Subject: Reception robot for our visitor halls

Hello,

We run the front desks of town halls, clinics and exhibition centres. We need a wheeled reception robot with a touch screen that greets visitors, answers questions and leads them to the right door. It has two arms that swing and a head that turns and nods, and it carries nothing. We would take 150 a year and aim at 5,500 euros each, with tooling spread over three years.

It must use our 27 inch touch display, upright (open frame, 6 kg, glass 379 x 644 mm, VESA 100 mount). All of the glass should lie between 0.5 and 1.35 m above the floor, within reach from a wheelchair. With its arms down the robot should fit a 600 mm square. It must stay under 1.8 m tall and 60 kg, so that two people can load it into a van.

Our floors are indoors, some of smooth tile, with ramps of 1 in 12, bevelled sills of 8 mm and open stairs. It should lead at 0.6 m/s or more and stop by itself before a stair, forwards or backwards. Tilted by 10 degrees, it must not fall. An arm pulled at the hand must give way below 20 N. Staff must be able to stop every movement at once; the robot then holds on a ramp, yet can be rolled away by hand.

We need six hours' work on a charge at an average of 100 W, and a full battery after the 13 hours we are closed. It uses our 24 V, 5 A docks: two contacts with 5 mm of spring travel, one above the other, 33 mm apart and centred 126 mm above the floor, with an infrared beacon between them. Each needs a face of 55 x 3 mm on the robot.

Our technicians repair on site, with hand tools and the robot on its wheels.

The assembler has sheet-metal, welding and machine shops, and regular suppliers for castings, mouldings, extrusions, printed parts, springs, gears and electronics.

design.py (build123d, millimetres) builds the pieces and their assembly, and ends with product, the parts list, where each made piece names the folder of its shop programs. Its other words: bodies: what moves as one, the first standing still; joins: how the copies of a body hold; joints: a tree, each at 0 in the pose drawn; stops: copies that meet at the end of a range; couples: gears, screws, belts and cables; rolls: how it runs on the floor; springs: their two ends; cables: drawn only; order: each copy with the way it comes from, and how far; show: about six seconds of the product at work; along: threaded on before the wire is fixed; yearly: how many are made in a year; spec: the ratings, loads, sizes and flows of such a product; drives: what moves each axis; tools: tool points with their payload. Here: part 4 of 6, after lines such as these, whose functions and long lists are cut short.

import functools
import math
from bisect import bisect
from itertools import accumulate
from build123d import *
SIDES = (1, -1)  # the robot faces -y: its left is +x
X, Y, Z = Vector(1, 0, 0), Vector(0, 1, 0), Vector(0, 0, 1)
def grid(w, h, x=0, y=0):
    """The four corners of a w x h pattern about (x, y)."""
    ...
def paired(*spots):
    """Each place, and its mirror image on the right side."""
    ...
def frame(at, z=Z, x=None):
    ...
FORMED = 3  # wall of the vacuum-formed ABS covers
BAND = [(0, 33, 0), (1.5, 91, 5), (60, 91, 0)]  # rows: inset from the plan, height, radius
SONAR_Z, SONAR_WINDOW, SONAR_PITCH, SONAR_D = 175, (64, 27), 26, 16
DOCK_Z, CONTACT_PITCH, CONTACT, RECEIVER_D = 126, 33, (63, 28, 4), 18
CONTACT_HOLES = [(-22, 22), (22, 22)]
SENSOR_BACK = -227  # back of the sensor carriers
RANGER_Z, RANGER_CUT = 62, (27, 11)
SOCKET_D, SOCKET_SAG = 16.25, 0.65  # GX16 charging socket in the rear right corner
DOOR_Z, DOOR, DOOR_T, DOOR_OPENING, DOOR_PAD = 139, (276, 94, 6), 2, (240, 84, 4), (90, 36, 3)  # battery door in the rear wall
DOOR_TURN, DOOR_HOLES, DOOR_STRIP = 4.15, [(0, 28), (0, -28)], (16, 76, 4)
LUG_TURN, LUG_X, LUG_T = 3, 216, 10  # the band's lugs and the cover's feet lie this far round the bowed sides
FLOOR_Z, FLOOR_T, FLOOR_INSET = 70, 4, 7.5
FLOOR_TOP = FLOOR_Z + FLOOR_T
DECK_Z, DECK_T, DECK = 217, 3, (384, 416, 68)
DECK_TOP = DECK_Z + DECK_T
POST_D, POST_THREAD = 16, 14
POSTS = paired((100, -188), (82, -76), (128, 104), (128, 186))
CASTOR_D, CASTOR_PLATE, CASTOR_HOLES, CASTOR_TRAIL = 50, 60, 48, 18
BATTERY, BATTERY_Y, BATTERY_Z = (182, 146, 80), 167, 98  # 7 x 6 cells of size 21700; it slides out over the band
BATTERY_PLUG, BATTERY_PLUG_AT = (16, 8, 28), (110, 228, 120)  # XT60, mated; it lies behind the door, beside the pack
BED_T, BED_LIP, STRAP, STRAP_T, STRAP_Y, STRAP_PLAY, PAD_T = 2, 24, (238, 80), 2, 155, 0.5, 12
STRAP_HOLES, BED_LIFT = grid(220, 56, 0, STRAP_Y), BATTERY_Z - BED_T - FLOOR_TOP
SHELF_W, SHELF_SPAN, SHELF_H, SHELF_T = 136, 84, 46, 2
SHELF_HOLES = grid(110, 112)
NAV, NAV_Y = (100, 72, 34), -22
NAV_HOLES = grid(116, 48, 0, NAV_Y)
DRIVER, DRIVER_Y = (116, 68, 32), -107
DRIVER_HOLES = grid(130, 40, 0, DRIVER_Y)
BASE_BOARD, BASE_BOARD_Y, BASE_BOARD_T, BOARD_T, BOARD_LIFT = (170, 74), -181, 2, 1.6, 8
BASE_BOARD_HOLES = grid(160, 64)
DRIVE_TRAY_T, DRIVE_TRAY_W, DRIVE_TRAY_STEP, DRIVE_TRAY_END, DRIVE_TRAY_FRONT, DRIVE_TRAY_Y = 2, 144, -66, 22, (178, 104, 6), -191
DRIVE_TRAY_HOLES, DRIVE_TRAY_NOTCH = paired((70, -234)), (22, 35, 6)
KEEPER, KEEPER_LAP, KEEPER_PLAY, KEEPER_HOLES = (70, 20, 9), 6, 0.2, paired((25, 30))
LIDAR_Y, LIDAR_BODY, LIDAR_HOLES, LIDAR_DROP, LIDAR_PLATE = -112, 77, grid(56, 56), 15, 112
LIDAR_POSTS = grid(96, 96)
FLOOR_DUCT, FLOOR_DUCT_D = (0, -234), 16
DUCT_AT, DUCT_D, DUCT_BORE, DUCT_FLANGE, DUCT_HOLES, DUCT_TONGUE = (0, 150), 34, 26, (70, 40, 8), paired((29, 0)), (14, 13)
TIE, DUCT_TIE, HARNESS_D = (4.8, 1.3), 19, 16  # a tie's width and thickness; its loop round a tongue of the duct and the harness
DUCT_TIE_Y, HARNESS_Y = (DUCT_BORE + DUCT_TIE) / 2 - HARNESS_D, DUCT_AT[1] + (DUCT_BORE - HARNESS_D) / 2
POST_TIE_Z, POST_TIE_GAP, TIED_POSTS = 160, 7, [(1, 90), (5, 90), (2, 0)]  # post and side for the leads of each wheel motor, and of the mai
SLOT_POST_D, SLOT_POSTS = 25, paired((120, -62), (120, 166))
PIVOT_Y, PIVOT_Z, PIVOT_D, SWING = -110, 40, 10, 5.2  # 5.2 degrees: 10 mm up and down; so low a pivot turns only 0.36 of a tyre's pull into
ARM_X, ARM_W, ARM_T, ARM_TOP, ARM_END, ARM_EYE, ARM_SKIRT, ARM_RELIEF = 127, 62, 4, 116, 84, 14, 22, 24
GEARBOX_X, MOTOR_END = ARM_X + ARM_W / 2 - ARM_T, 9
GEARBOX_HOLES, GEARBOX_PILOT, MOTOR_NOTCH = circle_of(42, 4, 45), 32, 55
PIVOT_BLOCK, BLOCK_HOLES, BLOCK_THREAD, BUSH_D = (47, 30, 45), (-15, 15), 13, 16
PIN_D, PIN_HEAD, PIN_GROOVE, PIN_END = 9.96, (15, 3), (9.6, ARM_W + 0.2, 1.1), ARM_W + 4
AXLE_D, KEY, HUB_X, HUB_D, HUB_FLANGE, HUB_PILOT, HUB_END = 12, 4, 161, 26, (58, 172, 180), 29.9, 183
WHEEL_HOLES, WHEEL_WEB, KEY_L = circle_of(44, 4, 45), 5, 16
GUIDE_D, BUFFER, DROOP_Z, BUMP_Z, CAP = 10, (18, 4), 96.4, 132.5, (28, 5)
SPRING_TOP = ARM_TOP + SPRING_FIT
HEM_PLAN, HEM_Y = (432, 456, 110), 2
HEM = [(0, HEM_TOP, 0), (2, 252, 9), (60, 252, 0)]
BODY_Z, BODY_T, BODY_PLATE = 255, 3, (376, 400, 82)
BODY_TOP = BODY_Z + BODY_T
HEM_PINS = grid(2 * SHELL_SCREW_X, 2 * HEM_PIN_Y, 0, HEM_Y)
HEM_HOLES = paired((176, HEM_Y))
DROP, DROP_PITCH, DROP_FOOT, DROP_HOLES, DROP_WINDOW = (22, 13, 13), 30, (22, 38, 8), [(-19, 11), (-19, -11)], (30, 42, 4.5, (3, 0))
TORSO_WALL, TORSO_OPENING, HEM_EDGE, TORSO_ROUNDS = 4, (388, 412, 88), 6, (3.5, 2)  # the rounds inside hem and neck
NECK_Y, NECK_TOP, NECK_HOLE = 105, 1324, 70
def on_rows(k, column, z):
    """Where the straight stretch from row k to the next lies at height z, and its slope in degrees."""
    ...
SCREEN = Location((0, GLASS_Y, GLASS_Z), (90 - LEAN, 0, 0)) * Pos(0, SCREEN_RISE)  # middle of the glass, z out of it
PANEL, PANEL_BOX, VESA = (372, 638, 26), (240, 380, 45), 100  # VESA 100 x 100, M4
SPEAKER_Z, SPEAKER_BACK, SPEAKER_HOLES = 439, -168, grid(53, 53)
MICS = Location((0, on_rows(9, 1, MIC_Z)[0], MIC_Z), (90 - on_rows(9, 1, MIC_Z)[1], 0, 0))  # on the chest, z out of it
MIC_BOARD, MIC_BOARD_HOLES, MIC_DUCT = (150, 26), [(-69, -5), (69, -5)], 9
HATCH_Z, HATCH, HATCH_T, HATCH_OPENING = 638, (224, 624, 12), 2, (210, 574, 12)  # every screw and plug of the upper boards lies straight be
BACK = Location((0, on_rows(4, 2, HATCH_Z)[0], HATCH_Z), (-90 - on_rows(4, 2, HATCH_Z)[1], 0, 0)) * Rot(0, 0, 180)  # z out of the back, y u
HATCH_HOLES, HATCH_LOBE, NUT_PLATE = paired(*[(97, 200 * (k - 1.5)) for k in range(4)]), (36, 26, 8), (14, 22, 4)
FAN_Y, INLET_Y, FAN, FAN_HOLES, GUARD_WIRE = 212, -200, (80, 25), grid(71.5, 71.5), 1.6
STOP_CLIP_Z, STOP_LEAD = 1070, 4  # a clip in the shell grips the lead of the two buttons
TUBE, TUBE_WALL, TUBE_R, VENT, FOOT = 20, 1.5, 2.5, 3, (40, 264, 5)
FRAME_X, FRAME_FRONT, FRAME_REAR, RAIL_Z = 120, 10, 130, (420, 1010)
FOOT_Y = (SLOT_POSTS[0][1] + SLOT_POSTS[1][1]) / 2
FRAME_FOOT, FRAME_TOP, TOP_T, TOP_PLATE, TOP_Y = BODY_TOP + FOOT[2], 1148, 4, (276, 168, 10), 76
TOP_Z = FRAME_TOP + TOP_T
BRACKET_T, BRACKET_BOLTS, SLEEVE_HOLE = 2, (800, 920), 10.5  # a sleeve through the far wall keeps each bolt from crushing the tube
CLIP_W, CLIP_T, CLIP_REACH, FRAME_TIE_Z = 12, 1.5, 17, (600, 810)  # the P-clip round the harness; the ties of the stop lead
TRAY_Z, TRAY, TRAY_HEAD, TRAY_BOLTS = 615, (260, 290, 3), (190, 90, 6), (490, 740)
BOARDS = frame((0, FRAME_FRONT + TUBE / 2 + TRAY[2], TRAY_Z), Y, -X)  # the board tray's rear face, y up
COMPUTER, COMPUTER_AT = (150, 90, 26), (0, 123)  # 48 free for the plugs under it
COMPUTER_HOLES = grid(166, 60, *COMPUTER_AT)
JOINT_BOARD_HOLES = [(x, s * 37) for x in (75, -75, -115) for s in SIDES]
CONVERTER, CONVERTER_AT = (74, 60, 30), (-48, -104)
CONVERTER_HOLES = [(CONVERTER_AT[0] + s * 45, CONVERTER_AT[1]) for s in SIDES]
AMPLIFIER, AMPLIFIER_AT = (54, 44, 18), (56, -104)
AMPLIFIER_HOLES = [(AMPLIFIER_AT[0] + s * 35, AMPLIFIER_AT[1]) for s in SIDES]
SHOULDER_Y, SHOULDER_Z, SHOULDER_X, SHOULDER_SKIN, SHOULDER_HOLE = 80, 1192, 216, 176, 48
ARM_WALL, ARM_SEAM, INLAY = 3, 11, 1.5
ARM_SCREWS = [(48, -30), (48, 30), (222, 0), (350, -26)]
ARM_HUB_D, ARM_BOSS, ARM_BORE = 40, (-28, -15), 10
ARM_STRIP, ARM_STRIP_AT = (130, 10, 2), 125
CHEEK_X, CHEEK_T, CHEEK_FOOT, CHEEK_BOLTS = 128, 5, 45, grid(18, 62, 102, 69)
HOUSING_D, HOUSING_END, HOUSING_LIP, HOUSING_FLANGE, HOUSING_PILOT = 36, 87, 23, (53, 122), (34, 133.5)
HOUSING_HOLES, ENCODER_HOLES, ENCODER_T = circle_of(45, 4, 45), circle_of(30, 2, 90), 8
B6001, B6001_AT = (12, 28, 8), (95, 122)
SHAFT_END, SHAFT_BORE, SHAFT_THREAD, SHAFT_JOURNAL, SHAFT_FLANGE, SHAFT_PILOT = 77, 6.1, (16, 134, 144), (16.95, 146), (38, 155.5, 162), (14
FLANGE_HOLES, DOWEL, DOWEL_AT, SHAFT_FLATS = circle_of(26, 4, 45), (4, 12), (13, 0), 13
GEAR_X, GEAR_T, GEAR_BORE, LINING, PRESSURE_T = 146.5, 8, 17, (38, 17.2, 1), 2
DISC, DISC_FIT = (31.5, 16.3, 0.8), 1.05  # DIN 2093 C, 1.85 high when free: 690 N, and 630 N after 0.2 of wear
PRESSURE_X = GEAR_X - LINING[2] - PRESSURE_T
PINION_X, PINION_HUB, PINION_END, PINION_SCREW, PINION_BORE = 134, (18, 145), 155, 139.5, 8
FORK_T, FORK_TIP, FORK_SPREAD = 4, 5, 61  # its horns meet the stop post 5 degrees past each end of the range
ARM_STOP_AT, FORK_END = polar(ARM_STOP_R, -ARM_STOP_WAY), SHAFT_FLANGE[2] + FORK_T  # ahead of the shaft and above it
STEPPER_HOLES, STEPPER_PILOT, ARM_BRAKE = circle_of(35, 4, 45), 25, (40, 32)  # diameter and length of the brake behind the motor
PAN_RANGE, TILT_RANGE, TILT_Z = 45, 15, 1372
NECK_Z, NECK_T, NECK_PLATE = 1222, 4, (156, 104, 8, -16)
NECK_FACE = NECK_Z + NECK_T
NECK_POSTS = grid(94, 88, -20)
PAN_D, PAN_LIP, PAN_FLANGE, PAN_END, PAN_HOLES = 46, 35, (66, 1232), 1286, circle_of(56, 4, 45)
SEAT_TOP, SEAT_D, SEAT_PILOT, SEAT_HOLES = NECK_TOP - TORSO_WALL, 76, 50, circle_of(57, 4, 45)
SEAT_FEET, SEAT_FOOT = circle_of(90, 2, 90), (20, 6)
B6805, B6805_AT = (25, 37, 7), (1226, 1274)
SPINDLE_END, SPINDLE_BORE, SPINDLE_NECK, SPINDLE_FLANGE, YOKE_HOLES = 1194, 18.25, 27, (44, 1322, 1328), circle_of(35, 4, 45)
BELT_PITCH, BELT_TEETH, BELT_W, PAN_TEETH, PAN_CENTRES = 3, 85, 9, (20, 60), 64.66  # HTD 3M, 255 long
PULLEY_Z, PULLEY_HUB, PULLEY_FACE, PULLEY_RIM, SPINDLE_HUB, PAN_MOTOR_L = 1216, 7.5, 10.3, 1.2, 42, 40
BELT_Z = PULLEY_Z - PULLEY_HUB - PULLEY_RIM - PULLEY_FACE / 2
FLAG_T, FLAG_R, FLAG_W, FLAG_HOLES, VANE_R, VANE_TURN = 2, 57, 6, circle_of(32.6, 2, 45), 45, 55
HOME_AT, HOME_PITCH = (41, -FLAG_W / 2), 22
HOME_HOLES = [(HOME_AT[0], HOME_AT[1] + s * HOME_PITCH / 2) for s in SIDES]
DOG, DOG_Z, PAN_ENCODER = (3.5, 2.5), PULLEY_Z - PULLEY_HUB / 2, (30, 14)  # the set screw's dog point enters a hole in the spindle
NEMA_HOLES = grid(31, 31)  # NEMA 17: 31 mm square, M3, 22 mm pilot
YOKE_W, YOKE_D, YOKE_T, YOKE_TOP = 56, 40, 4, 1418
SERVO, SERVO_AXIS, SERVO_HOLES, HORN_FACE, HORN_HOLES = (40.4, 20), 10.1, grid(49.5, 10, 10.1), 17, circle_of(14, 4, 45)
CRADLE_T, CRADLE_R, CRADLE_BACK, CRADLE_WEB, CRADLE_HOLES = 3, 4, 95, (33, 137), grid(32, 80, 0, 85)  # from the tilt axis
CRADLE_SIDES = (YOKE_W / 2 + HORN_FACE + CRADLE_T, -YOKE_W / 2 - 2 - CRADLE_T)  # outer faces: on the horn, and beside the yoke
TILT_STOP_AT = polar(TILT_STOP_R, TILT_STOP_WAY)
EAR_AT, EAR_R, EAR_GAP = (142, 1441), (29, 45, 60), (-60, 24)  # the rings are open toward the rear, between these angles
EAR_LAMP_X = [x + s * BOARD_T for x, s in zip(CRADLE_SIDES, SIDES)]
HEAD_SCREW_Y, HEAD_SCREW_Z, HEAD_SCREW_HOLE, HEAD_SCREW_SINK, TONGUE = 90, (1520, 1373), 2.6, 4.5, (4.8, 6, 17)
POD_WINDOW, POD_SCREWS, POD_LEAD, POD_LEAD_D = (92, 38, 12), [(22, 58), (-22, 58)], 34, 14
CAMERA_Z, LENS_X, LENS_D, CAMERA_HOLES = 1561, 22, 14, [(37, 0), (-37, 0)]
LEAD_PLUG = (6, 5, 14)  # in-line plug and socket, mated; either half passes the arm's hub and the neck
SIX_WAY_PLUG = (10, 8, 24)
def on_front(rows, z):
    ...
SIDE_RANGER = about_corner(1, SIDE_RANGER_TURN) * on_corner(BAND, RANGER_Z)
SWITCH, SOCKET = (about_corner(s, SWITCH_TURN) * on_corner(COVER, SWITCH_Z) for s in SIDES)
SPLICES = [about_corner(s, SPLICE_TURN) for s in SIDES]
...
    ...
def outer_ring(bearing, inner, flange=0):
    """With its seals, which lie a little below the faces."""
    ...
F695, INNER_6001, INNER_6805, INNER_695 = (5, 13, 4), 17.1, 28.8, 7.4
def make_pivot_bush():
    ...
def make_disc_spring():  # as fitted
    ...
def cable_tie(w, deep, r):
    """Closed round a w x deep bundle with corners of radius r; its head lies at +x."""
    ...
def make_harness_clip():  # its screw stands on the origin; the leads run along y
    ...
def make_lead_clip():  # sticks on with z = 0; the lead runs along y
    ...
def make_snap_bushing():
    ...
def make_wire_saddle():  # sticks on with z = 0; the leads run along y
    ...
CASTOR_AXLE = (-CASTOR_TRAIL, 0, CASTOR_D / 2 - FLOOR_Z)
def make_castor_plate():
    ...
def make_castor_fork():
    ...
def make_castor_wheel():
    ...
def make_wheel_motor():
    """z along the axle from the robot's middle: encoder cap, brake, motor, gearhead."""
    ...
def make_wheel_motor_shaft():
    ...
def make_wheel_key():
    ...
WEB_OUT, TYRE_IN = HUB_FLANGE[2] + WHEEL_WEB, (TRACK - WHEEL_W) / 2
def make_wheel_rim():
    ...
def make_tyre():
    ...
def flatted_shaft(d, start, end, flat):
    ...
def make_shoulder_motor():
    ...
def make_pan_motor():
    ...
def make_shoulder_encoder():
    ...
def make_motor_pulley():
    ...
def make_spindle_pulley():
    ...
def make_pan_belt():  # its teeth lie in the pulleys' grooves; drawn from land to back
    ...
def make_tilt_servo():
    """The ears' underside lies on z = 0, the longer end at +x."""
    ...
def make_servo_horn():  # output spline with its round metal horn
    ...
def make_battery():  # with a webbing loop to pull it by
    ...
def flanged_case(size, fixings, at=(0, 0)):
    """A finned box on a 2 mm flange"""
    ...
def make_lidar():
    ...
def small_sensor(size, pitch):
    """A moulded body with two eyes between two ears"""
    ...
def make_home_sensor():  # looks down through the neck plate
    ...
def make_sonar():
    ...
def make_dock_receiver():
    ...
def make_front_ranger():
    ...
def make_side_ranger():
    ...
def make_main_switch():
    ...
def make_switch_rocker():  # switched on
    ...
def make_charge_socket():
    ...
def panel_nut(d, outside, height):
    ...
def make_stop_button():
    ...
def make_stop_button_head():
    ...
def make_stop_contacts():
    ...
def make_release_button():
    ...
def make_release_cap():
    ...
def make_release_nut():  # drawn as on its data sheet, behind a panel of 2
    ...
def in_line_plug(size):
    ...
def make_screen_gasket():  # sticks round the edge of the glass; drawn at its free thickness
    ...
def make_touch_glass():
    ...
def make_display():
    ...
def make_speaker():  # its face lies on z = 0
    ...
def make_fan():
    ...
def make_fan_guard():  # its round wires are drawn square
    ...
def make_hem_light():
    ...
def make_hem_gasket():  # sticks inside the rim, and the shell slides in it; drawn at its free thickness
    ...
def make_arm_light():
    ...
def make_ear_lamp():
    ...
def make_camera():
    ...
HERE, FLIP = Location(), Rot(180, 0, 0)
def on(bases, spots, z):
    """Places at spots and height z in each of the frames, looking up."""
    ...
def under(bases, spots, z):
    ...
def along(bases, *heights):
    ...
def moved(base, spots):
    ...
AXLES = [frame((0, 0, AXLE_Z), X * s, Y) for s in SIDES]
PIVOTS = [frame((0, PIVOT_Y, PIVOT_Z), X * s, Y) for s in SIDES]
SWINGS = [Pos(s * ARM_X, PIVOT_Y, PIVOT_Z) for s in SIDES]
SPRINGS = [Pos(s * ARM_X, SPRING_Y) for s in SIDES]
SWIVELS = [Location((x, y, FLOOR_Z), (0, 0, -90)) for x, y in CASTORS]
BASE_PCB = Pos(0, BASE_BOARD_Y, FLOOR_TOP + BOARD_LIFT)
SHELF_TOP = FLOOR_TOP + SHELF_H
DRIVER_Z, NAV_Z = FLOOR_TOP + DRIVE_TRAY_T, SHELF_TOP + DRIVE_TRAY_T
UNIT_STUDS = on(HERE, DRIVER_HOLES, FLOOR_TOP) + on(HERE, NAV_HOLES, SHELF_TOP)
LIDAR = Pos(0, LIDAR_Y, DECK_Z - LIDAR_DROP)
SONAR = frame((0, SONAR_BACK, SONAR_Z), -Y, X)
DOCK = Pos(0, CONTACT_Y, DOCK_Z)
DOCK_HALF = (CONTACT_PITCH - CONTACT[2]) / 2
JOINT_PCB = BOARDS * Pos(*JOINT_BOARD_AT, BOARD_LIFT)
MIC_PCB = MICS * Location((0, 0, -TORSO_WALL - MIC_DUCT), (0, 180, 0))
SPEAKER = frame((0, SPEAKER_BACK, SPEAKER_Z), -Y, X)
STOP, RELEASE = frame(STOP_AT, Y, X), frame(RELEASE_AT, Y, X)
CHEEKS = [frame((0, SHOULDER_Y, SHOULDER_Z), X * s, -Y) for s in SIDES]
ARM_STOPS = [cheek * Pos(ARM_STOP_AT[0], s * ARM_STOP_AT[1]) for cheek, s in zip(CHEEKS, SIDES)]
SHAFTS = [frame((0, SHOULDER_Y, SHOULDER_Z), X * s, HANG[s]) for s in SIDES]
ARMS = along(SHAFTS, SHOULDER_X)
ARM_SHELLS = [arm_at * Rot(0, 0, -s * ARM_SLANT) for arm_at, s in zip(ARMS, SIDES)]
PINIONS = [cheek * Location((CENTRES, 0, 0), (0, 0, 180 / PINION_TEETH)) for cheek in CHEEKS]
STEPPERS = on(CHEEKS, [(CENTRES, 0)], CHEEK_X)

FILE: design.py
NECK = Pos(0, NECK_Y)
PAN_MOTOR = NECK * Pos(-PAN_CENTRES, 0, NECK_FACE) * FLIP
PULLEYS = under(NECK, [(-PAN_CENTRES, 0), (0, 0)], PULLEY_Z)
TILT = Pos(0, NECK_Y, TILT_Z)
TILT_LEFT, TILT_RIGHT = (frame((0, NECK_Y, TILT_Z), X * s, Z) for s in SIDES)
HEAD_BACK = frame((0, NECK_Y + CRADLE_BACK, TILT_Z), -Y, X)
CAMERA, CAMERA_PLUG = frame((0, CAMERA_Y, CAMERA_Z), -Y, X), Pos(0, POD_LEAD, 1490)
IDLER_AT = TILT_RIGHT * Pos(0, 0, YOKE_W / 2 + WASHER[5][2])
SADDLES = [frame((0, FRAME_FRONT + TUBE / 2, RAIL_Z[1]), Y, X), frame((0, FRAME_REAR - TUBE / 2, RAIL_Z[1]), -Y, X)]
CASE_HOLES = [*COMPUTER_HOLES, *CONVERTER_HOLES, *AMPLIFIER_HOLES]
MIDDLE = [(0, 0)]
POST_TIES = [Location((*POSTS[k], POST_TIE_Z), (0, 0, turn)) for k, turn in TIED_POSTS]  # x toward the leads
FRAME_TIE_X = FRAME_X - (TUBE + STOP_LEAD) / 2
HARNESS_CLIP = frame((0, FRAME_REAR + TUBE / 2, RAIL_Z[0]), Y, X)  # its screw takes the rail's vent hole
STOP_CLIP = Location((0, on_rows(5, 2, STOP_CLIP_Z)[0], STOP_CLIP_Z), (90 - on_rows(5, 2, STOP_CLIP_Z)[1], 0, 0)) * Pos(0, 0, TORSO_WALL)
STOP_PLUG, DROP_PLUG = Pos(76, 156, 880), Pos(-36, 166, 356)  # both lie behind the hatch
BRACKET_SEATS = [frame((s * (FRAME_X - TUBE / 2 - BRACKET_T), FRAME_FRONT, z), X * -s) for s in SIDES for z in BRACKET_BOLTS]
TRAY_SEATS = on(BOARDS, paired(*[(FRAME_X, z - TRAY_Z) for z in TRAY_BOLTS]), 0)
ARM_SEATS = [base * Pos(x, s * y, ARM_SEAM - 5) * FLIP for base, s in zip(ARMS, SIDES) for x, y in ARM_SCREWS]

AT = {
    "Castor plate": SWIVELS, "Castor fork": SWIVELS, "Castor wheel": [p * Location(CASTOR_AXLE, (90, 0, 0)) for p in SWIVELS],
    "Chassis post": on(HERE, POSTS, FLOOR_TOP), "Slot post": on(HERE, SLOT_POSTS, DECK_TOP),
    "Pivot block": SWINGS, "Pivot pin": under(PIVOTS, MIDDLE, ARM_X + ARM_W / 2),
    "Pivot bush": [p * Pos(0, 0, ARM_X) * turn * Pos(0, 0, PIVOT_BLOCK[0] / 2) for p in PIVOTS for turn in (HERE, FLIP)],
    "Pivot circlip": under(PIVOTS, MIDDLE, ARM_X + ARM_W / 2 - PIN_GROOVE[1] - 0.05),
    "Wheel motor": AXLES, "Wheel motor shaft": AXLES, "Wheel key": AXLES, "Wheel hub": AXLES, "Wheel rim": AXLES, "Tyre": AXLES,
    "Wheel washer": along(AXLES, HUB_END),
    "Spring post": SPRINGS, "Spring cap": SPRINGS, "Wheel spring": along(SPRINGS, ARM_TOP), "Buffer": along(SPRINGS, DROOP_Z - BUFFER[1], BUMP_Z),
    "Drop bracket": DROPS, "Drop sensor": [drop * DROP_EYE for drop in DROPS],
    "Battery standoff": on(HERE, STRAP_HOLES, FLOOR_TOP), "Door strip": along(DOOR_SIDES, -FORMED - DOOR_STRIP[2]),
    "Lidar standoff": on(LIDAR, LIDAR_POSTS, 0), "Wire saddle": SADDLES, "Post tie": on(POST_TIES, [(POST_TIE_GAP / 2, 0)], 0),
    "Duct tie": along([Pos(0, DUCT_AT[1] + DUCT_TIE_Y)], *DUCT_TIE_Z), "Frame tie": along([Pos(FRAME_X - STOP_LEAD / 2, FRAME_REAR)], *FRAME_TIE_Z),
    "Cover lug": REAR_LUGS, "Cover foot": LUGS, "Cover pin": on(HERE, LUG_HOLES, FLOOR_TOP), "Cover splice": SPLICES,
    "Band lug": LUGS, "Charging contact": along([DOCK], CONTACT_PITCH / 2, -CONTACT_PITCH / 2),
    "Hem pin": on(HERE, HEM_PINS, BODY_TOP), "Hem slider": [Location((x, y, 0), (0, 0, 180 * (y < 0))) for x, y in HEM_PINS],
    "Frame foot": on(HERE, paired((FRAME_X, FOOT_Y)), BODY_TOP),
    "Rear upright": on(HERE, paired((FRAME_X, FRAME_REAR)), FRAME_FOOT),
    "Cross rail": [frame((-CROSS_L / 2, y, z), X, turn) for z, turn in zip(RAIL_Z, (-Z, Y)) for y in (FRAME_FRONT, FRAME_REAR)],
    "Side rail": [frame((s * FRAME_X, FRAME_FRONT + TUBE / 2, z), Y, X) for z in RAIL_Z for s in SIDES],
    "Bracket sleeve": under(BRACKET_SEATS, MIDDLE, -BRACKET_T - TUBE_WALL), "Tray sleeve": under(TRAY_SEATS, MIDDLE, -TRAY[2] - TUBE_WALL),
    "Joint standoff": on(JOINT_PCB, JOINT_BOARD_HOLES, -BOARD_LIFT),
    "Nut plate": on(BACK, HATCH_HOLES, -TORSO_WALL - NUT_PLATE[2]),
    "Shoulder housing": CHEEKS, "Shoulder spacer": along(CHEEKS, B6001_AT[0] + B6001[2]), "Shaft sleeve": along(SHAFTS, B6001_AT[0] + B6001[2]),
    "Shoulder bearing outer ring": along(CHEEKS, *B6001_AT), "Shoulder bearing inner ring": along(CHEEKS, *B6001_AT),
    "Shoulder bore circlip": along(CHEEKS, HOUSING_GROOVE[1]), "Shoulder shaft circlip": along(SHAFTS, B6001_AT[0] - 1),
    "Shaft liner": along(SHAFTS, SHAFT_END - 1), "Shoulder shaft": SHAFTS, "Shoulder gear": along(CHEEKS, GEAR_X), "Friction washer": along(SHAFTS, GEAR_X - LINING[2], GEAR_X + GEAR_T),
    "Pressure plate": along(SHAFTS, PRESSURE_X), "Disc spring": under(SHAFTS, MIDDLE, PRESSURE_X),
    "Stop fork": [p * turn for p, turn in zip(along(SHAFTS, FORK_END - FORK_T / 2), (HERE, FLIP))], "Stop post": along(ARM_STOPS, CHEEK_X + CHEEK_T),
    "Shoulder motor": STEPPERS, "Shoulder motor shaft": along(PINIONS, CHEEK_X), "Shoulder pinion": PINIONS,

    "Shoulder encoder": along(CHEEKS, HOUSING_END - ENCODER_T), "Shoulder encoder rotor": along(SHAFTS, HOUSING_END - ENCODER_T + 1.1),
    "Arm hub": ARMS, "Arm plug": along(ARMS, ARM_BOSS[1] + 3), "Arm light": on(ARMS, [(ARM_STRIP_AT, 0)], 0),
    "Neck post": on(NECK, NECK_POSTS, TOP_Z), "Pan bearing outer ring": along([NECK], *B6805_AT), "Pan bearing inner ring": along([NECK], *B6805_AT),
    "Ear lamp": [frame((x, *EAR_AT), X * s) for x, s in zip(EAR_LAMP_X, SIDES)],
}

FASTENERS = {  # standard, thread, length, places
    "Castor nut": ("CLINCH", 6, 0, on(SWIVELS, grid(CASTOR_HOLES, CASTOR_HOLES), FLOOR_T)),
    "Castor screw, thread lock": ("ISO7380", 6, 12, under(SWIVELS, grid(CASTOR_HOLES, CASTOR_HOLES), -2)),
    "Post screw": ("ISO7380", 6, 16, under(HERE, POSTS, FLOOR_Z)),
    "Deck screw": ("ISO7380", 6, 16, on(HERE, POSTS, DECK_TOP)),
    "Pivot screw": ("ISO4762", 6, 14, on(SWINGS, [(x, 0) for x in BLOCK_HOLES], FLOOR_TOP - PIVOT_Z)),
    "Spring post screw": ("ISO4762", 6, 16, under(SPRINGS, MIDDLE, FLOOR_Z)),
    "Spring cap screw, thread lock": ("ISO7380", 6, 16, along(SPRINGS, SPRING_TOP + CAP[1])),
    "Wheel motor screw": ("ISO4762", 5, 12, on(AXLES, GEARBOX_HOLES, GEARBOX_X + ARM_T)),
    "Wheel screw": ("ISO4762", 5, 12, on(AXLES, WHEEL_HOLES, WEB_OUT)),
    "Hub screw, thread lock": ("ISO7380", 5, 12, along(AXLES, HUB_END + 2)),
    "Strap screw": ("ISO7380", 4, 10, on(HERE, STRAP_HOLES, BATTERY_Z + STRAP_T)),
    "Door screw": ("ISO7380", 4, 10, on(DOOR_SIDES, DOOR_HOLES, DOOR_T)),
    "Inner frame screw": ("ISO7380", 4, 6, on(HERE, SHELF_HOLES, FLOOR_TOP + SHELF_T)),
    "Unit stud": ("STUD", 4, 12, UNIT_STUDS),
    "Unit nut": ("ISO10511", 4, 0, along(UNIT_STUDS, DRIVE_TRAY_T + 2)),
    "Base standoff": ("STANDOFF", 3, BOARD_LIFT, on(BASE_PCB, BASE_BOARD_HOLES, -BOARD_LIFT)),
    "Base board screw": ("ISO7380", 3, 6, on(BASE_PCB, BASE_BOARD_HOLES, BASE_BOARD_T)),
    "Drive tray screw": ("ISO7380", 4, 8, on(HERE, DRIVE_TRAY_HOLES, DRIVER_Z)),
    "Keeper screw": ("TAPPING", 2.9, 9.5, under(HERE, KEEPER_HOLES, SHELF_TOP - SHELF_T)),
    "Drop sensor screw": ("TAPPING", 2.9, 9.5, on(AT["Drop sensor"], paired((DROP_PITCH / 2, 0)), 2)),
    "Drop bracket screw": ("TAPPING", 2.9, 13, under(DROPS, DROP_HOLES, -BODY_T - FORMED)),
    "Duct screw": ("TAPPING", 2.9, 13, under(Pos(DUCT_AT), DUCT_HOLES, HEM[-1][1])),
    "Harness clip screw": ("TAPPING", 4.2, 9.5, along([HARNESS_CLIP], 2 * CLIP_T)),
    "Lidar screw": ("ISO7380", 3, 8, under(LIDAR, LIDAR_HOLES, -DECK_T)),
    "Lidar plate screw": ("ISO7380", 4, 8, under(LIDAR, LIDAR_POSTS, -DECK_T)),
    "Lidar hanger screw": ("ISO7380", 4, 8, on(LIDAR, LIDAR_POSTS, LIDAR_DROP + DECK_T)),
    "Slot post screw": ("ISO4762", 8, 16, under(HERE, SLOT_POSTS, DECK_Z)),
    "Lug insert": ("INSERT", 4, 8, under(HERE, REAR_LUG_HOLES, FLOOR_TOP)),
    "Rear cover screw": ("ISO7380", 4, 12, under(HERE, REAR_LUG_HOLES, FLOOR_Z)),
    "Splice insert": ("INSERT", 4, 8, along(COVER_SCREWS, -FORMED - 0.1)),
    "Cover screw": ("ISO7380", 4, 10, COVER_SCREWS),
    "Lug screw": ("ISO4762", 4, 20, under(HERE, LUG_HOLES, FLOOR_Z - LUG_T)),
    "Sonar screw": ("TAPPING", 2.9, 9.5, under(SONAR, paired((SONAR_PITCH, 0)), -BOARD_T)),
    "Contact insert": ("INSERT", 3, 6, on(DOCK, CONTACT_HOLES, DOCK_HALF) + under(DOCK, CONTACT_HOLES, -DOCK_HALF)),
    "Contact screw": ("ISO7380", 3, 10, on(DOCK, CONTACT_HOLES, DOCK_HALF + CONTACT[2]) + under(DOCK, CONTACT_HOLES, -DOCK_HALF - CONTACT[2])),
    "Hem nut": ("CLINCH", 4, 0, on(HERE, HEM_HOLES, BODY_TOP)),
    "Hem screw": ("ISO7380", 4, 12, under(HERE, [*HEM_HOLES, *HEM_PINS], HEM[-1][1])),
    "Slider insert": ("INSERT", 3, 6, along(SHELL_SCREWS, -TORSO_WALL)),
    "Shell screw": ("ISO10642", 3, 10, SHELL_SCREWS),
    "Frame washer": ("ISO7089", 8, 0, on(HERE, SLOT_POSTS, FRAME_FOOT)),
    "Frame screw": ("ISO4762", 8, 25, on(HERE, SLOT_POSTS, FRAME_FOOT + WASHER[8][2])),
    "Bracket washer": ("ISO7089", 5, 0, BRACKET_SEATS),
    "Bracket bolt": ("ISO4762", 5, 35, along(BRACKET_SEATS, WASHER[5][2])),
    "Bracket nut": ("ISO10511", 5, 0, along(AT["Bracket sleeve"], TUBE)),
    "Tray bolt": ("ISO4762", 5, 35, along(AT["Tray sleeve"], TUBE)),
    "Tray washer": ("ISO7089", 5, 0, TRAY_SEATS),
    "Tray nut": ("ISO10511", 5, 0, along(TRAY_SEATS, WASHER[5][2])),
    "Computer nut": ("CLINCH", 4, 0, under(BOARDS, CASE_HOLES, -TRAY[2])),
    "Computer screw": ("ISO7380", 4, 8, on(BOARDS, CASE_HOLES, 2)),
    "Joint board screw": ("ISO7380", 3, 6, on(JOINT_PCB, JOINT_BOARD_HOLES, BOARD_T)),
    "Display screw": ("ISO7380", 4, 10, under(SCREEN, grid(VESA, VESA), -PANEL_BOX[2] - BRACKET_T)),
    "Speaker screw": ("TAPPING", 2.9, 9.5, under(SPEAKER, SPEAKER_HOLES, -2)),
    "Microphone screw": ("TAPPING", 2.9, 9.5, on(MIC_PCB, MIC_BOARD_HOLES, BOARD_T)),
    "Hatch screw": ("ISO7380", 4, 10, on(BACK, HATCH_HOLES, HATCH_T)),
    "Fan screw": ("ISO7380", 4, 35, on(BACK, moved((0, FAN_Y), FAN_HOLES), HATCH_T)),
    "Fan nut": ("ISO10511", 4, 0, under(BACK, moved((0, FAN_Y), FAN_HOLES), -FAN[1] - GUARD_WIRE)),
    "Shoulder bracket screw": ("ISO4762", 5, 10, under(HERE, paired(*CHEEK_BOLTS), FRAME_TOP)),
    "Shoulder housing screw": ("ISO4762", 4, 12, on(CHEEKS, HOUSING_HOLES, CHEEK_X + CHEEK_T)),
    "Shoulder motor screw, thread lock": ("ISO4762", 4, 12, on(STEPPERS, STEPPER_HOLES, CHEEK_T)),
    "Pinion set screw, thread lock": ("ISO4026", 4, 5, [p * frame((8.5, 0, PINION_SCREW), X) for p in PINIONS]),
    "Clutch nut, thread lock": ("ISO4035", 16, 0, under(SHAFTS, MIDDLE, PRESSURE_X - DISC_FIT)),
    "Shoulder dowel": ("ISO2338", *DOWEL, on(SHAFTS, [DOWEL_AT], SHAFT_PILOT[1] - DOWEL[1])),
    "Stop post screw, thread lock": ("ISO4762", 6, 16, under(ARM_STOPS, MIDDLE, CHEEK_X)),
    "Encoder screw": ("ISO4762", 3, 12, under(CHEEKS, ENCODER_HOLES, HOUSING_END - ENCODER_T)),
    "Arm hub washer": ("ISO7089", 4, 0, on(ARMS, FLANGE_HOLES, ARM_BOSS[1])),
    "Arm hub screw, thread lock": ("ISO4762", 4, 45, on(ARMS, FLANGE_HOLES, ARM_BOSS[1] + WASHER[4][2])),
    "Arm shell screw": ("TAPPING", 2.9, 13, ARM_SEATS),
    "Neck post screw": ("ISO4762", 5, 12, under(NECK, NECK_POSTS, FRAME_TOP)),
    "Neck plate screw": ("ISO4762", 5, 12, on(NECK, NECK_POSTS, NECK_FACE)),
    "Pan housing screw": ("ISO4762", 4, 10, on(NECK, PAN_HOLES, PAN_FLANGE[1])),
    "Pan motor screw": ("ISO7380", 3, 8, on(PAN_MOTOR, NEMA_HOLES, NECK_T)),
    "Neck seat screw, thread lock": ("ISO7380", 4, 12, on(NECK, SEAT_FEET, NECK_FACE + SEAT_FOOT[1])),
    "Neck seat insert": ("INSERT", 3, 6, on(NECK, SEAT_HOLES, SEAT_TOP)),
    "Neck cover screw": ("ISO7380", 3, 8, on(NECK, SEAT_HOLES, NECK_FLOOR[1])),
    "Motor pulley set screw": ("ISO4026", 3, 4, [PULLEYS[0] * frame((6, 0, PULLEY_HUB / 2), X)]),
    "Spindle pulley set screw": ("ISO4028", 5, 10, [PULLEYS[1] * frame((B6805[0] / 2 + 10 - DOG[1], 0, PULLEY_HUB / 2), X)]),
    "Flag screw": ("ISO7380", 3, 6, on(NECK, FLAG_HOLES, PULLEY_Z + FLAG_T)),
    "Home sensor screw": ("ISO7380", 3, 6, on(NECK, HOME_HOLES, NECK_FACE + 2)),
    "Yoke screw, thread lock": ("ISO4762", 4, 10, on(NECK, YOKE_HOLES, SPINDLE_FLANGE[2] + YOKE_T)),
    "Servo screw, thread lock": ("ISO7380", 4, 8, on(TILT_LEFT, SERVO_HOLES, YOKE_W / 2 + 2.5)),
    "Horn screw, thread lock": ("ISO7380", 3, 6, on(TILT_LEFT, HORN_HOLES, CRADLE_SIDES[0])),
    "Idler washer": ("ISO7089", 5, 0, along([TILT_RIGHT], YOKE_W / 2)),
    "Idler screw": ("ISO7380", 5, 16, along([IDLER_AT], F695[2])),
    "Idler nut": ("ISO10511", 5, 0, under(TILT_RIGHT, MIDDLE, YOKE_W / 2 - YOKE_T)),
    "Tilt stop screw, thread lock": ("ISO4762", 4, 5, [TILT * frame((-YOKE_W / 2, *TILT_STOP_AT), -X)]),
    "Head insert": ("INSERT", 4, 8, on(HEAD_BACK, CRADLE_HOLES, 0)),
    "Cradle screw": ("ISO7380", 4, 10, on(HEAD_BACK, CRADLE_HOLES, CRADLE_T)),
    "Head shell screw": ("ISO7050", 2.2, 9.5, along(head_screws(), (4.2 - HEAD_SCREW_SINK) / 2)),
    "Camera housing screw": ("TAPPING", 2.9, 16, under(HERE, POD_SCREWS, POD_SEAT)),
    "Camera screw": ("TAPPING", 2.2, 6.5, on(CAMERA, CAMERA_HOLES, BOARD_T)),
}
AT |= {name: row[3] for name, row in FASTENERS.items()}


def fastener(name):
    return standard(*FASTENERS[name][:3])


if __name__ == "__main__":
    assembly = Compound(children=[
        Pos(0, 0, FLOOR_Z) * make_floor_plate(),  # Floor plate-1
        *[p * make_castor_plate() for p in AT["Castor plate"]],  # Castor plate
        *[p * make_castor_fork() for p in AT["Castor fork"]],  # Castor fork
        *[p * make_castor_wheel() for p in AT["Castor wheel"]],  # Castor wheel
        SWINGS[0] * make_swing_arm_left(),  # Left swing arm-1
        SWINGS[1] * make_swing_arm_right(),  # Right swing arm-1
        *[p * make_pivot_block() for p in AT["Pivot block"]],  # Pivot block
        *[p * make_pivot_bush() for p in AT["Pivot bush"]],  # Pivot bush
        *[p * make_pivot_pin() for p in AT["Pivot pin"]],  # Pivot pin
        *[p * circlip(PIN_GROOVE[0], 1, 1.8, 3.3, 2.4, 1) for p in AT["Pivot circlip"]],  # Pivot circlip
        *[p * make_wheel_motor() for p in AT["Wheel motor"]],  # Wheel motor
        *[p * make_wheel_motor_shaft() for p in AT["Wheel motor shaft"]],  # Wheel motor shaft
        *[p * make_wheel_key() for p in AT["Wheel key"]],  # Wheel key
        *[p * make_wheel_hub() for p in AT["Wheel hub"]],  # Wheel hub
        *[p * ring(18, 5.5, 2) for p in AT["Wheel washer"]],  # Wheel washer
        *[p * make_wheel_rim() for p in AT["Wheel rim"]],  # Wheel rim
        *[p * make_tyre() for p in AT["Tyre"]],  # Tyre
        *[p * make_spring_post() for p in AT["Spring post"]],  # Spring post
        *[p * make_buffer() for p in AT["Buffer"]],  # Buffer
        *[p * make_wheel_spring() for p in AT["Wheel spring"]],  # Wheel spring
        *[p * make_spring_cap() for p in AT["Spring cap"]],  # Spring cap
        *[p * standoff(4, BED_LIFT, 6) for p in AT["Battery standoff"]],  # Battery standoff
        Pos(0, 0, BATTERY_Z - BED_T) * make_battery_tray(),  # Battery tray-1
        Pos(0, BATTERY_Y, BATTERY_Z) * make_battery(),  # Battery-1
        Pos(BATTERY_PLUG_AT) * in_line_plug(BATTERY_PLUG),  # Battery plug-1
        Pos(0, STRAP_Y, BATTERY_Z) * make_battery_strap(),  # Battery strap-1
        DOOR_AT * make_battery_door(),  # Battery door-1
        DOOR_AT * Pos(0, 0, -PAD_T) * make_battery_pad(),  # Battery pad-1
        *[p * make_door_strip() for p in AT["Door strip"]],  # Door strip
        Pos(0, 0, FLOOR_TOP) * make_inner_frame(),  # Inner frame-1
        Pos(0, 0, SHELF_TOP) * make_tray_keeper(),  # Tray keeper-1
        Pos(0, 0, FLOOR_TOP) * make_drive_tray(),  # Drive tray-1
        Pos(0, NAV_Y, NAV_Z) * flanged_case(NAV, tuple(NAV_HOLES), (0, NAV_Y)),  # Navigation computer-1
        Pos(0, DRIVER_Y, DRIVER_Z) * flanged_case(DRIVER, tuple(DRIVER_HOLES), (0, DRIVER_Y)),  # Wheel driver-1
        BASE_PCB * make_base_controller(),  # Base controller-1
        *[p * make_drop_bracket() for p in AT["Drop bracket"]],  # Drop bracket
        *[p * small_sensor(DROP, DROP_PITCH) for p in AT["Drop sensor"]],  # Drop sensor
        *[p * make_chassis_post() for p in AT["Chassis post"]],  # Chassis post
        Pos(0, 0, DECK_Z) * make_deck_plate(),  # Deck plate-1
        *[p * standoff(4, LIDAR_DROP) for p in AT["Lidar standoff"]],  # Lidar standoff
        LIDAR * Pos(0, 0, -DECK_T) * make_lidar_plate(),  # Lidar plate-1
        LIDAR * make_lidar(),  # Lidar-1
        *[p * make_slot_post() for p in AT["Slot post"]],  # Slot post
        Pos(DUCT_AT) * make_cable_duct(),  # Cable duct-1
        *[p * cable_tie(DUCT_TIE, DUCT_TIE, DUCT_TIE / 2) for p in AT["Duct tie"]],  # Duct tie
        *[p * cable_tie(POST_D + POST_TIE_GAP, POST_D, POST_D / 2) for p in AT["Post tie"]],  # Post tie
        DROP_PLUG * in_line_plug(SIX_WAY_PLUG),  # Drop sensor plug-1
        Pos(*FLOOR_DUCT, FLOOR_TOP) * make_snap_bushing(),  # Snap bushing-1
        HERE * make_base_cover(),  # Base cover-1
        *[p * make_cover_foot() for p in AT["Cover foot"]],  # Cover foot
        *[p * make_cover_pin() for p in AT["Cover pin"]],  # Cover pin
        *[p * make_cover_splice() for p in AT["Cover splice"]],  # Cover splice
        HERE * make_rear_cover(),  # Rear cover-1
        *[p * make_cover_lug() for p in AT["Cover lug"]],  # Cover lug
        HERE * make_sonar_window(),  # Sonar window-1
        SONAR * make_sonar(),  # Ultrasonic sensor-1
        HERE * make_dock_block(),  # Dock block-1
        *[p * make_charging_contact() for p in AT["Charging contact"]],  # Charging contact
        frame((0, SENSOR_BACK, DOCK_Z), -Y) * make_dock_receiver(),  # Docking receiver-1
        SOCKET * Pos(0, 0, -FORMED - SOCKET_SAG) * make_charge_socket(),  # Charging socket-1
        SOCKET * panel_nut(16, 18, 2),  # Charging socket nut-1
        HERE * make_base_band(),  # Base band-1
        *[p * make_band_lug() for p in AT["Band lug"]],  # Band lug
        on_front(BAND, RANGER_Z) * make_front_ranger(),  # Front ranger-1
        SIDE_RANGER * make_side_ranger(),  # Side ranger-1
        SWITCH * make_main_switch(),  # Main switch-1
        SWITCH * make_switch_rocker(),  # Main switch rocker-1
        Pos(0, HEM_Y) * make_hem_tray(),  # Hem tray-1
        Pos(0, 0, BODY_Z) * make_body_plate(),  # Body plate-1
        *[p * make_hem_pin() for p in AT["Hem pin"]],  # Hem pin
        *[p * make_frame_foot() for p in AT["Frame foot"]],  # Frame foot
        Pos(FRAME_X, FRAME_FRONT, FRAME_FOOT) * make_front_upright_left(),  # Left front upright-1
        Pos(-FRAME_X, FRAME_FRONT, FRAME_FOOT) * make_front_upright_right(),  # Right front upright-1
        *[p * make_rear_upright() for p in AT["Rear upright"]],  # Rear upright
        *[p * make_cross_rail() for p in AT["Cross rail"]],  # Cross rail
        *[p * make_side_rail() for p in AT["Side rail"]],  # Side rail
        *[p * make_wire_saddle() for p in AT["Wire saddle"]],  # Wire saddle
        HARNESS_CLIP * make_harness_clip(),  # Harness clip-1
        *[p * cable_tie(TUBE + STOP_LEAD, TUBE, TUBE_R) for p in AT["Frame tie"]],  # Frame tie
        Pos(0, 0, FRAME_TOP) * make_shoulder_plate(),  # Shoulder plate-1
        SCREEN * make_display_bracket_left(),  # Left display bracket-1
        SCREEN * make_display_bracket_right(),  # Right display bracket-1
        SCREEN * make_display(),  # Display-1
        SCREEN * make_touch_glass(),  # Touch glass-1
        SCREEN * make_screen_gasket(),  # Screen gasket-1
        *[p * ring(10, 5.3, TUBE) for p in AT["Bracket sleeve"]],  # Bracket sleeve
        *[p * ring(10, 5.3, TUBE) for p in AT["Tray sleeve"]],  # Tray sleeve
        BOARDS * make_board_tray(),  # Board tray-1
        BOARDS * Pos(*COMPUTER_AT) * flanged_case(COMPUTER, tuple(COMPUTER_HOLES), COMPUTER_AT),  # Upper computer-1
        BOARDS * Pos(*CONVERTER_AT) * flanged_case(CONVERTER, tuple(CONVERTER_HOLES), CONVERTER_AT),  # Converter-1
        BOARDS * Pos(*AMPLIFIER_AT) * flanged_case(AMPLIFIER, tuple(AMPLIFIER_HOLES), AMPLIFIER_AT),  # Amplifier-1
        *[p * standoff(3, BOARD_LIFT, 6) for p in AT["Joint standoff"]],  # Joint standoff
        JOINT_PCB * make_joint_controller(),  # Joint controller-1
        HERE * make_torso_shell(),  # Torso shell-1
        *[p * make_hem_slider() for p in AT["Hem slider"]],  # Hem slider
        Pos(0, HEM_Y) * make_hem_gasket(),  # Hem gasket-1
        Pos(0, HEM_Y) * make_hem_light(),  # Hem light-1
        HERE * make_speaker_baffle(),  # Speaker baffle-1
        SPEAKER * make_speaker(),  # Speaker-1
        MICS * Pos(0, 0, -TORSO_WALL) * make_microphone_holder(),  # Microphone holder-1
        MIC_PCB * make_microphone_board(),  # Microphone board-1
        *[p * make_nut_plate() for p in AT["Nut plate"]],  # Nut plate
        BACK * make_rear_hatch(),  # Rear hatch-1
        BACK * Pos(0, FAN_Y) * FLIP * make_fan(),  # Fan-1
        BACK * Pos(0, FAN_Y, -FAN[1]) * FLIP * make_fan_guard(),  # Fan guard-1
        STOP * make_stop_button(),  # Stop button-1
        STOP * make_stop_button_head(),  # Stop button head-1
        STOP * Pos(0, 0, -TORSO_WALL) * FLIP * panel_nut(22, 26, 6),  # Stop button nut-1
        STOP * make_stop_contacts(),  # Stop button contacts-1
        STOP_CLIP * make_lead_clip(),  # Lead clip-1
        STOP_PLUG * in_line_plug(SIX_WAY_PLUG),  # Stop plug-1
        RELEASE * make_release_button(),  # Brake release-1
        RELEASE * make_release_cap(),  # Brake release button-1
        RELEASE * Pos(0, 0, 2 - TORSO_WALL) * make_release_nut(),  # Brake release nut-1
        Pos(0, SHOULDER_Y, SHOULDER_Z) * make_shoulder_bracket_left(),  # Left shoulder bracket-1
        Pos(0, SHOULDER_Y, SHOULDER_Z) * make_shoulder_bracket_right(),  # Right shoulder bracket-1
        *[p * make_shoulder_housing() for p in AT["Shoulder housing"]],  # Shoulder housing
        *[p * outer_ring(B6001, INNER_6001) for p in AT["Shoulder bearing outer ring"]],  # Shoulder bearing outer ring

        *[p * ring(INNER_6001, B6001[0], B6001[2]) for p in AT["Shoulder bearing inner ring"]],  # Shoulder bearing inner ring
        *[p * make_shoulder_spacer() for p in AT["Shoulder spacer"]],  # Shoulder spacer
        *[p * make_shaft_sleeve() for p in AT["Shaft sleeve"]],  # Shaft sleeve
        *[p * circlip(HOUSING_GROOVE[0], 1.2, 2.9, 4.8, 5.4, -1) for p in AT["Shoulder bore circlip"]],  # Shoulder bore circlip
        *[p * make_shoulder_shaft() for p in AT["Shoulder shaft"]],  # Shoulder shaft
        *[p * ring(6, 4.6, SHAFT_PILOT[1] - SHAFT_END + 1.3) for p in AT["Shaft liner"]],  # Shaft liner
        *[p * circlip(SHAFT_GROOVE[0], 1, 1.8, 3.3, 3.3, 1) for p in AT["Shoulder shaft circlip"]],  # Shoulder shaft circlip
        *[p * make_shoulder_gear() for p in AT["Shoulder gear"]],  # Shoulder gear
        *[p * ring(*LINING) for p in AT["Friction washer"]],  # Friction washer
        *[p * make_disc_spring() for p in AT["Disc spring"]],  # Disc spring
        *[p * make_pressure_plate() for p in AT["Pressure plate"]],  # Pressure plate
        *[p * make_stop_fork() for p in AT["Stop fork"]],  # Stop fork
        *[p * make_stop_post() for p in AT["Stop post"]],  # Stop post
        *[p * make_shoulder_motor() for p in AT["Shoulder motor"]],  # Shoulder motor
        *[p * flatted_shaft(PINION_BORE, -13.9, 25, 19) for p in AT["Shoulder motor shaft"]],  # Shoulder motor shaft
        *[p * make_shoulder_pinion() for p in AT["Shoulder pinion"]],  # Shoulder pinion
        *[p * make_shoulder_encoder() for p in AT["Shoulder encoder"]],  # Shoulder encoder
        *[p * ring(20, B6001[0] + 0.04, ENCODER_T - 2.2) for p in AT["Shoulder encoder rotor"]],  # Shoulder encoder rotor
        *[p * make_arm_hub() for p in AT["Arm hub"]],  # Arm hub
        ARM_SHELLS[0] * make_arm_inner_left(),  # Left inner arm shell-1
        ARM_SHELLS[0] * make_arm_outer_left(),  # Left outer arm shell-1
        ARMS[0] * make_shoulder_light_left(),  # Left shoulder rim-1
        ARMS[0] * make_shoulder_insert_left(),  # Left shoulder insert-1
        ARM_SHELLS[1] * make_arm_inner_right(),  # Right inner arm shell-1
        ARM_SHELLS[1] * make_arm_outer_right(),  # Right outer arm shell-1
        ARMS[1] * make_shoulder_light_right(),  # Right shoulder rim-1
        ARMS[1] * make_shoulder_insert_right(),  # Right shoulder insert-1
        *[p * make_arm_light() for p in AT["Arm light"]],  # Arm light
        *[p * in_line_plug(LEAD_PLUG) for p in AT["Arm plug"]],  # Arm plug
        *[p * standoff(5, NECK_Z - TOP_Z) for p in AT["Neck post"]],  # Neck post
        NECK * Pos(0, 0, NECK_Z) * make_neck_plate(),  # Neck plate-1
        NECK * make_pan_housing(),  # Pan housing-1
        *[p * outer_ring(B6805, INNER_6805) for p in AT["Pan bearing outer ring"]],  # Pan bearing outer ring
        *[p * ring(INNER_6805, B6805[0], B6805[2]) for p in AT["Pan bearing inner ring"]],  # Pan bearing inner ring
        NECK * Pos(0, 0, B6805_AT[0] + B6805[2]) * make_pan_spacer(),  # Pan spacer-1
        NECK * Pos(0, 0, PAN_GROOVE[1]) * circlip(PAN_GROOVE[0], 1.5, 3.6, 5.2, 7, -1),  # Pan bore circlip-1
        NECK * make_pan_spindle(),  # Pan spindle-1
        NECK * Pos(0, 0, SPINDLE_END - 1) * ring(18, 16, SPINDLE_FLANGE[2] - SPINDLE_END + 4),  # Spindle liner-1
        NECK * Pos(0, 0, B6805_AT[0] - 1.2) * circlip(SPINDLE_GROOVE[0], 1.2, 3, 4.4, 4.2, 1),  # Pan shaft circlip-1
        PAN_MOTOR * make_pan_motor(),  # Pan motor-1
        PAN_MOTOR * flatted_shaft(5, -6.9, 24, 15),  # Pan motor shaft-1
        PULLEYS[0] * make_motor_pulley(),  # Motor pulley-1
        PULLEYS[1] * make_spindle_pulley(),  # Spindle pulley-1
        NECK * Pos(0, 0, BELT_Z) * make_pan_belt(),  # Pan belt-1
        NECK * Pos(0, 0, PULLEY_Z) * make_pan_flag(),  # Pan flag-1
        NECK * Location((*HOME_AT, NECK_FACE), (0, 0, 90)) * make_home_sensor(),  # Home sensor-1
        NECK * make_neck_seat(),  # Neck seat-1
        NECK * make_neck_cover(),  # Neck cover-1
        TILT * make_tilt_yoke(),  # Tilt yoke-1
        TILT_LEFT * Pos(0, 0, YOKE_W / 2) * make_tilt_servo(),  # Tilt servo-1
        TILT_LEFT * Pos(0, 0, YOKE_W / 2) * make_servo_horn(),  # Servo horn-1
        IDLER_AT * outer_ring(F695, INNER_695, 15),  # Idler bearing outer ring-1
        IDLER_AT * ring(INNER_695, F695[0], F695[2]),  # Idler bearing inner ring-1
        TILT * make_head_cradle(),  # Head cradle-1
        HERE * make_head_rear(),  # Rear head shell-1
        HERE * make_head_front(),  # Front head shell-1
        HERE * make_visor(),  # Visor-1
        *[p * make_ear_lamp() for p in AT["Ear lamp"]],  # Ear lamp
        HERE * make_ear_light_left(),  # Left ear ring-1
        HERE * make_ear_light_right(),  # Right ear ring-1
        HERE * make_ear_trim_left(),  # Left ear trim-1
        HERE * make_ear_trim_right(),  # Right ear trim-1
        HERE * make_camera_housing(),  # Camera housing-1
        CAMERA * make_camera(),  # Camera-1
        CAMERA_PLUG * in_line_plug(LEAD_PLUG),  # Camera plug-1
        frame((0, POD_FRONT + 2, CAMERA_Z), -Y, X) * make_camera_window(),  # Camera window-1
        *[p * fastener("Castor nut") for p in AT["Castor nut"]],  # Castor nut
        *[p * fastener("Castor screw, thread lock") for p in AT["Castor screw, thread lock"]],  # Castor screw, thread lock
        *[p * fastener("Post screw") for p in AT["Post screw"]],  # Post screw
        *[p * fastener("Deck screw") for p in AT["Deck screw"]],  # Deck screw
        *[p * fastener("Pivot screw") for p in AT["Pivot screw"]],  # Pivot screw
        *[p * fastener("Spring post screw") for p in AT["Spring post screw"]],  # Spring post screw
        *[p * fastener("Spring cap screw, thread lock") for p in AT["Spring cap screw, thread lock"]],  # Spring cap screw, thread lock
        *[p * fastener("Wheel motor screw") for p in AT["Wheel motor screw"]],  # Wheel motor screw
        *[p * fastener("Wheel screw") for p in AT["Wheel screw"]],  # Wheel screw
        *[p * fastener("Hub screw, thread lock") for p in AT["Hub screw, thread lock"]],  # Hub screw, thread lock
        *[p * fastener("Strap screw") for p in AT["Strap screw"]],  # Strap screw
        *[p * fastener("Door screw") for p in AT["Door screw"]],  # Door screw
        *[p * fastener("Inner frame screw") for p in AT["Inner frame screw"]],  # Inner frame screw
        *[p * fastener("Unit stud") for p in AT["Unit stud"]],  # Unit stud
        *[p * fastener("Unit nut") for p in AT["Unit nut"]],  # Unit nut
        *[p * fastener("Base standoff") for p in AT["Base standoff"]],  # Base standoff
        *[p * fastener("Base board screw") for p in AT["Base board screw"]],  # Base board screw
        *[p * fastener("Drive tray screw") for p in AT["Drive tray screw"]],  # Drive tray screw
        *[p * fastener("Keeper screw") for p in AT["Keeper screw"]],  # Keeper screw
        *[p * fastener("Drop sensor screw") for p in AT["Drop sensor screw"]],  # Drop sensor screw
        *[p * fastener("Drop bracket screw") for p in AT["Drop bracket screw"]],  # Drop bracket screw
        *[p * fastener("Duct screw") for p in AT["Duct screw"]],  # Duct screw
        *[p * fastener("Harness clip screw") for p in AT["Harness clip screw"]],  # Harness clip screw
        *[p * fastener("Lidar screw") for p in AT["Lidar screw"]],  # Lidar screw
        *[p * fastener("Lidar plate screw") for p in AT["Lidar plate screw"]],  # Lidar plate screw
        *[p * fastener("Lidar hanger screw") for p in AT["Lidar hanger screw"]],  # Lidar hanger screw
        *[p * fastener("Slot post screw") for p in AT["Slot post screw"]],  # Slot post screw
        *[p * fastener("Lug insert") for p in AT["Lug insert"]],  # Lug insert
        *[p * fastener("Rear cover screw") for p in AT["Rear cover screw"]],  # Rear cover screw
        *[p * fastener("Splice insert") for p in AT["Splice insert"]],  # Splice insert
        *[p * fastener("Cover screw") for p in AT["Cover screw"]],  # Cover screw
        *[p * fastener("Lug screw") for p in AT["Lug screw"]],  # Lug screw
        *[p * fastener("Sonar screw") for p in AT["Sonar screw"]],  # Sonar screw
        *[p * fastener("Contact insert") for p in AT["Contact insert"]],  # Contact insert
        *[p * fastener("Contact screw") for p in AT["Contact screw"]],  # Contact screw
        *[p * fastener("Hem screw") for p in AT["Hem screw"]],  # Hem screw
        *[p * fastener("Hem nut") for p in AT["Hem nut"]],  # Hem nut
        *[p * fastener("Slider insert") for p in AT["Slider insert"]],  # Slider insert
        *[p * fastener("Shell screw") for p in AT["Shell screw"]],  # Shell screw
        *[p * fastener("Frame washer") for p in AT["Frame washer"]],  # Frame washer
        *[p * fastener("Frame screw") for p in AT["Frame screw"]],  # Frame screw
        *[p * fastener("Bracket washer") for p in AT["Bracket washer"]],  # Bracket washer
        *[p * fastener("Bracket bolt") for p in AT["Bracket bolt"]],  # Bracket bolt
        *[p * fastener("Bracket nut") for p in AT["Bracket nut"]],  # Bracket nut
        *[p * fastener("Tray bolt") for p in AT["Tray bolt"]],  # Tray bolt
        *[p * fastener("Tray washer") for p in AT["Tray washer"]],  # Tray washer
        *[p * fastener("Tray nut") for p in AT["Tray nut"]],  # Tray nut
        *[p * fastener("Computer nut") for p in AT["Computer nut"]],  # Computer nut
        *[p * fastener("Computer screw") for p in AT["Computer screw"]],  # Computer screw
        *[p * fastener("Joint board screw") for p in AT["Joint board screw"]],  # Joint board screw
        *[p * fastener("Display screw") for p in AT["Display screw"]],  # Display screw
        *[p * fastener("Speaker screw") for p in AT["Speaker screw"]],  # Speaker screw
        *[p * fastener("Microphone screw") for p in AT["Microphone screw"]],  # Microphone screw
        *[p * fastener("Hatch screw") for p in AT["Hatch screw"]],  # Hatch screw
        *[p * fastener("Fan screw") for p in AT["Fan screw"]],  # Fan screw
        *[p * fastener("Fan nut") for p in AT["Fan nut"]],  # Fan nut
        *[p * fastener("Shoulder bracket screw") for p in AT["Shoulder bracket screw"]],  # Shoulder bracket screw
        *[p * fastener("Shoulder housing screw") for p in AT["Shoulder housing screw"]],  # Shoulder housing screw
        *[p * fastener("Shoulder motor screw, thread lock") for p in AT["Shoulder motor screw, thread lock"]],  # Shoulder motor screw, thread lock
        *[p * fastener("Pinion set screw, thread lock") for p in AT["Pinion set screw, thread lock"]],  # Pinion set screw, thread lock
        *[p * fastener("Clutch nut, thread lock") for p in AT["Clutch nut, thread lock"]],  # Clutch nut, thread lock
        *[p * fastener("Shoulder dowel") for p in AT["Shoulder dowel"]],  # Shoulder dowel
        *[p * fastener("Stop post screw, thread lock") for p in AT["Stop post screw, thread lock"]],  # Stop post screw, thread lock
        *[p * fastener("Encoder screw") for p in AT["Encoder screw"]],  # Encoder screw
        *[p * fastener("Arm hub washer") for p in AT["Arm hub washer"]],  # Arm hub washer
        *[p * fastener("Arm hub screw, thread lock") for p in AT["Arm hub screw, thread lock"]],  # Arm hub screw, thread lock
        *[p * fastener("Arm shell screw") for p in AT["Arm shell screw"]],  # Arm shell screw
        *[p * fastener("Neck post screw") for p in AT["Neck post screw"]],  # Neck post screw
        *[p * fastener("Neck plate screw") for p in AT["Neck plate screw"]],  # Neck plate screw
        *[p * fastener("Pan housing screw") for p in AT["Pan housing screw"]],  # Pan housing screw
        *[p * fastener("Pan motor screw") for p in AT["Pan motor screw"]],  # Pan motor screw
        *[p * fastener("Neck seat screw, thread lock") for p in AT["Neck seat screw, thread lock"]],  # Neck seat screw, thread lock
        *[p * fastener("Neck seat insert") for p in AT["Neck seat insert"]],  # Neck seat insert
        *[p * fastener("Neck cover screw") for p in AT["Neck cover screw"]],  # Neck cover screw
        *[p * fastener("Motor pulley set screw") for p in AT["Motor pulley set screw"]],  # Motor pulley set screw
        *[p * fastener("Spindle pulley set screw") for p in AT["Spindle pulley set screw"]],  # Spindle pulley set screw
        *[p * fastener("Flag screw") for p in AT["Flag screw"]],  # Flag screw
        *[p * fastener("Home sensor screw") for p in AT["Home sensor screw"]],  # Home sensor screw
        *[p * fastener("Yoke screw, thread lock") for p in AT["Yoke screw, thread lock"]],  # Yoke screw, thread lock
        *[p * fastener("Servo screw, thread lock") for p in AT["Servo screw, thread lock"]],  # Servo screw, thread lock
        *[p * fastener("Horn screw, thread lock") for p in AT["Horn screw, thread lock"]],  # Horn screw, thread lock
        *[p * fastener("Idler washer") for p in AT["Idler washer"]],  # Idler washer
        *[p * fastener("Idler screw") for p in AT["Idler screw"]],  # Idler screw
        *[p * fastener("Idler nut") for p in AT["Idler nut"]],  # Idler nut
        *[p * fastener("Tilt stop screw, thread lock") for p in AT["Tilt stop screw, thread lock"]],  # Tilt stop screw, thread lock
        *[p * fastener("Head insert") for p in AT["Head insert"]],  # Head insert
        *[p * fastener("Cradle screw") for p in AT["Cradle screw"]],  # Cradle screw
        *[p * fastener("Head shell screw") for p in AT["Head shell screw"]],  # Head shell screw
        *[p * fastener("Camera housing screw") for p in AT["Camera housing screw"]],  # Camera housing screw
        *[p * fastener("Camera screw") for p in AT["Camera screw"]],  # Camera screw
    ])
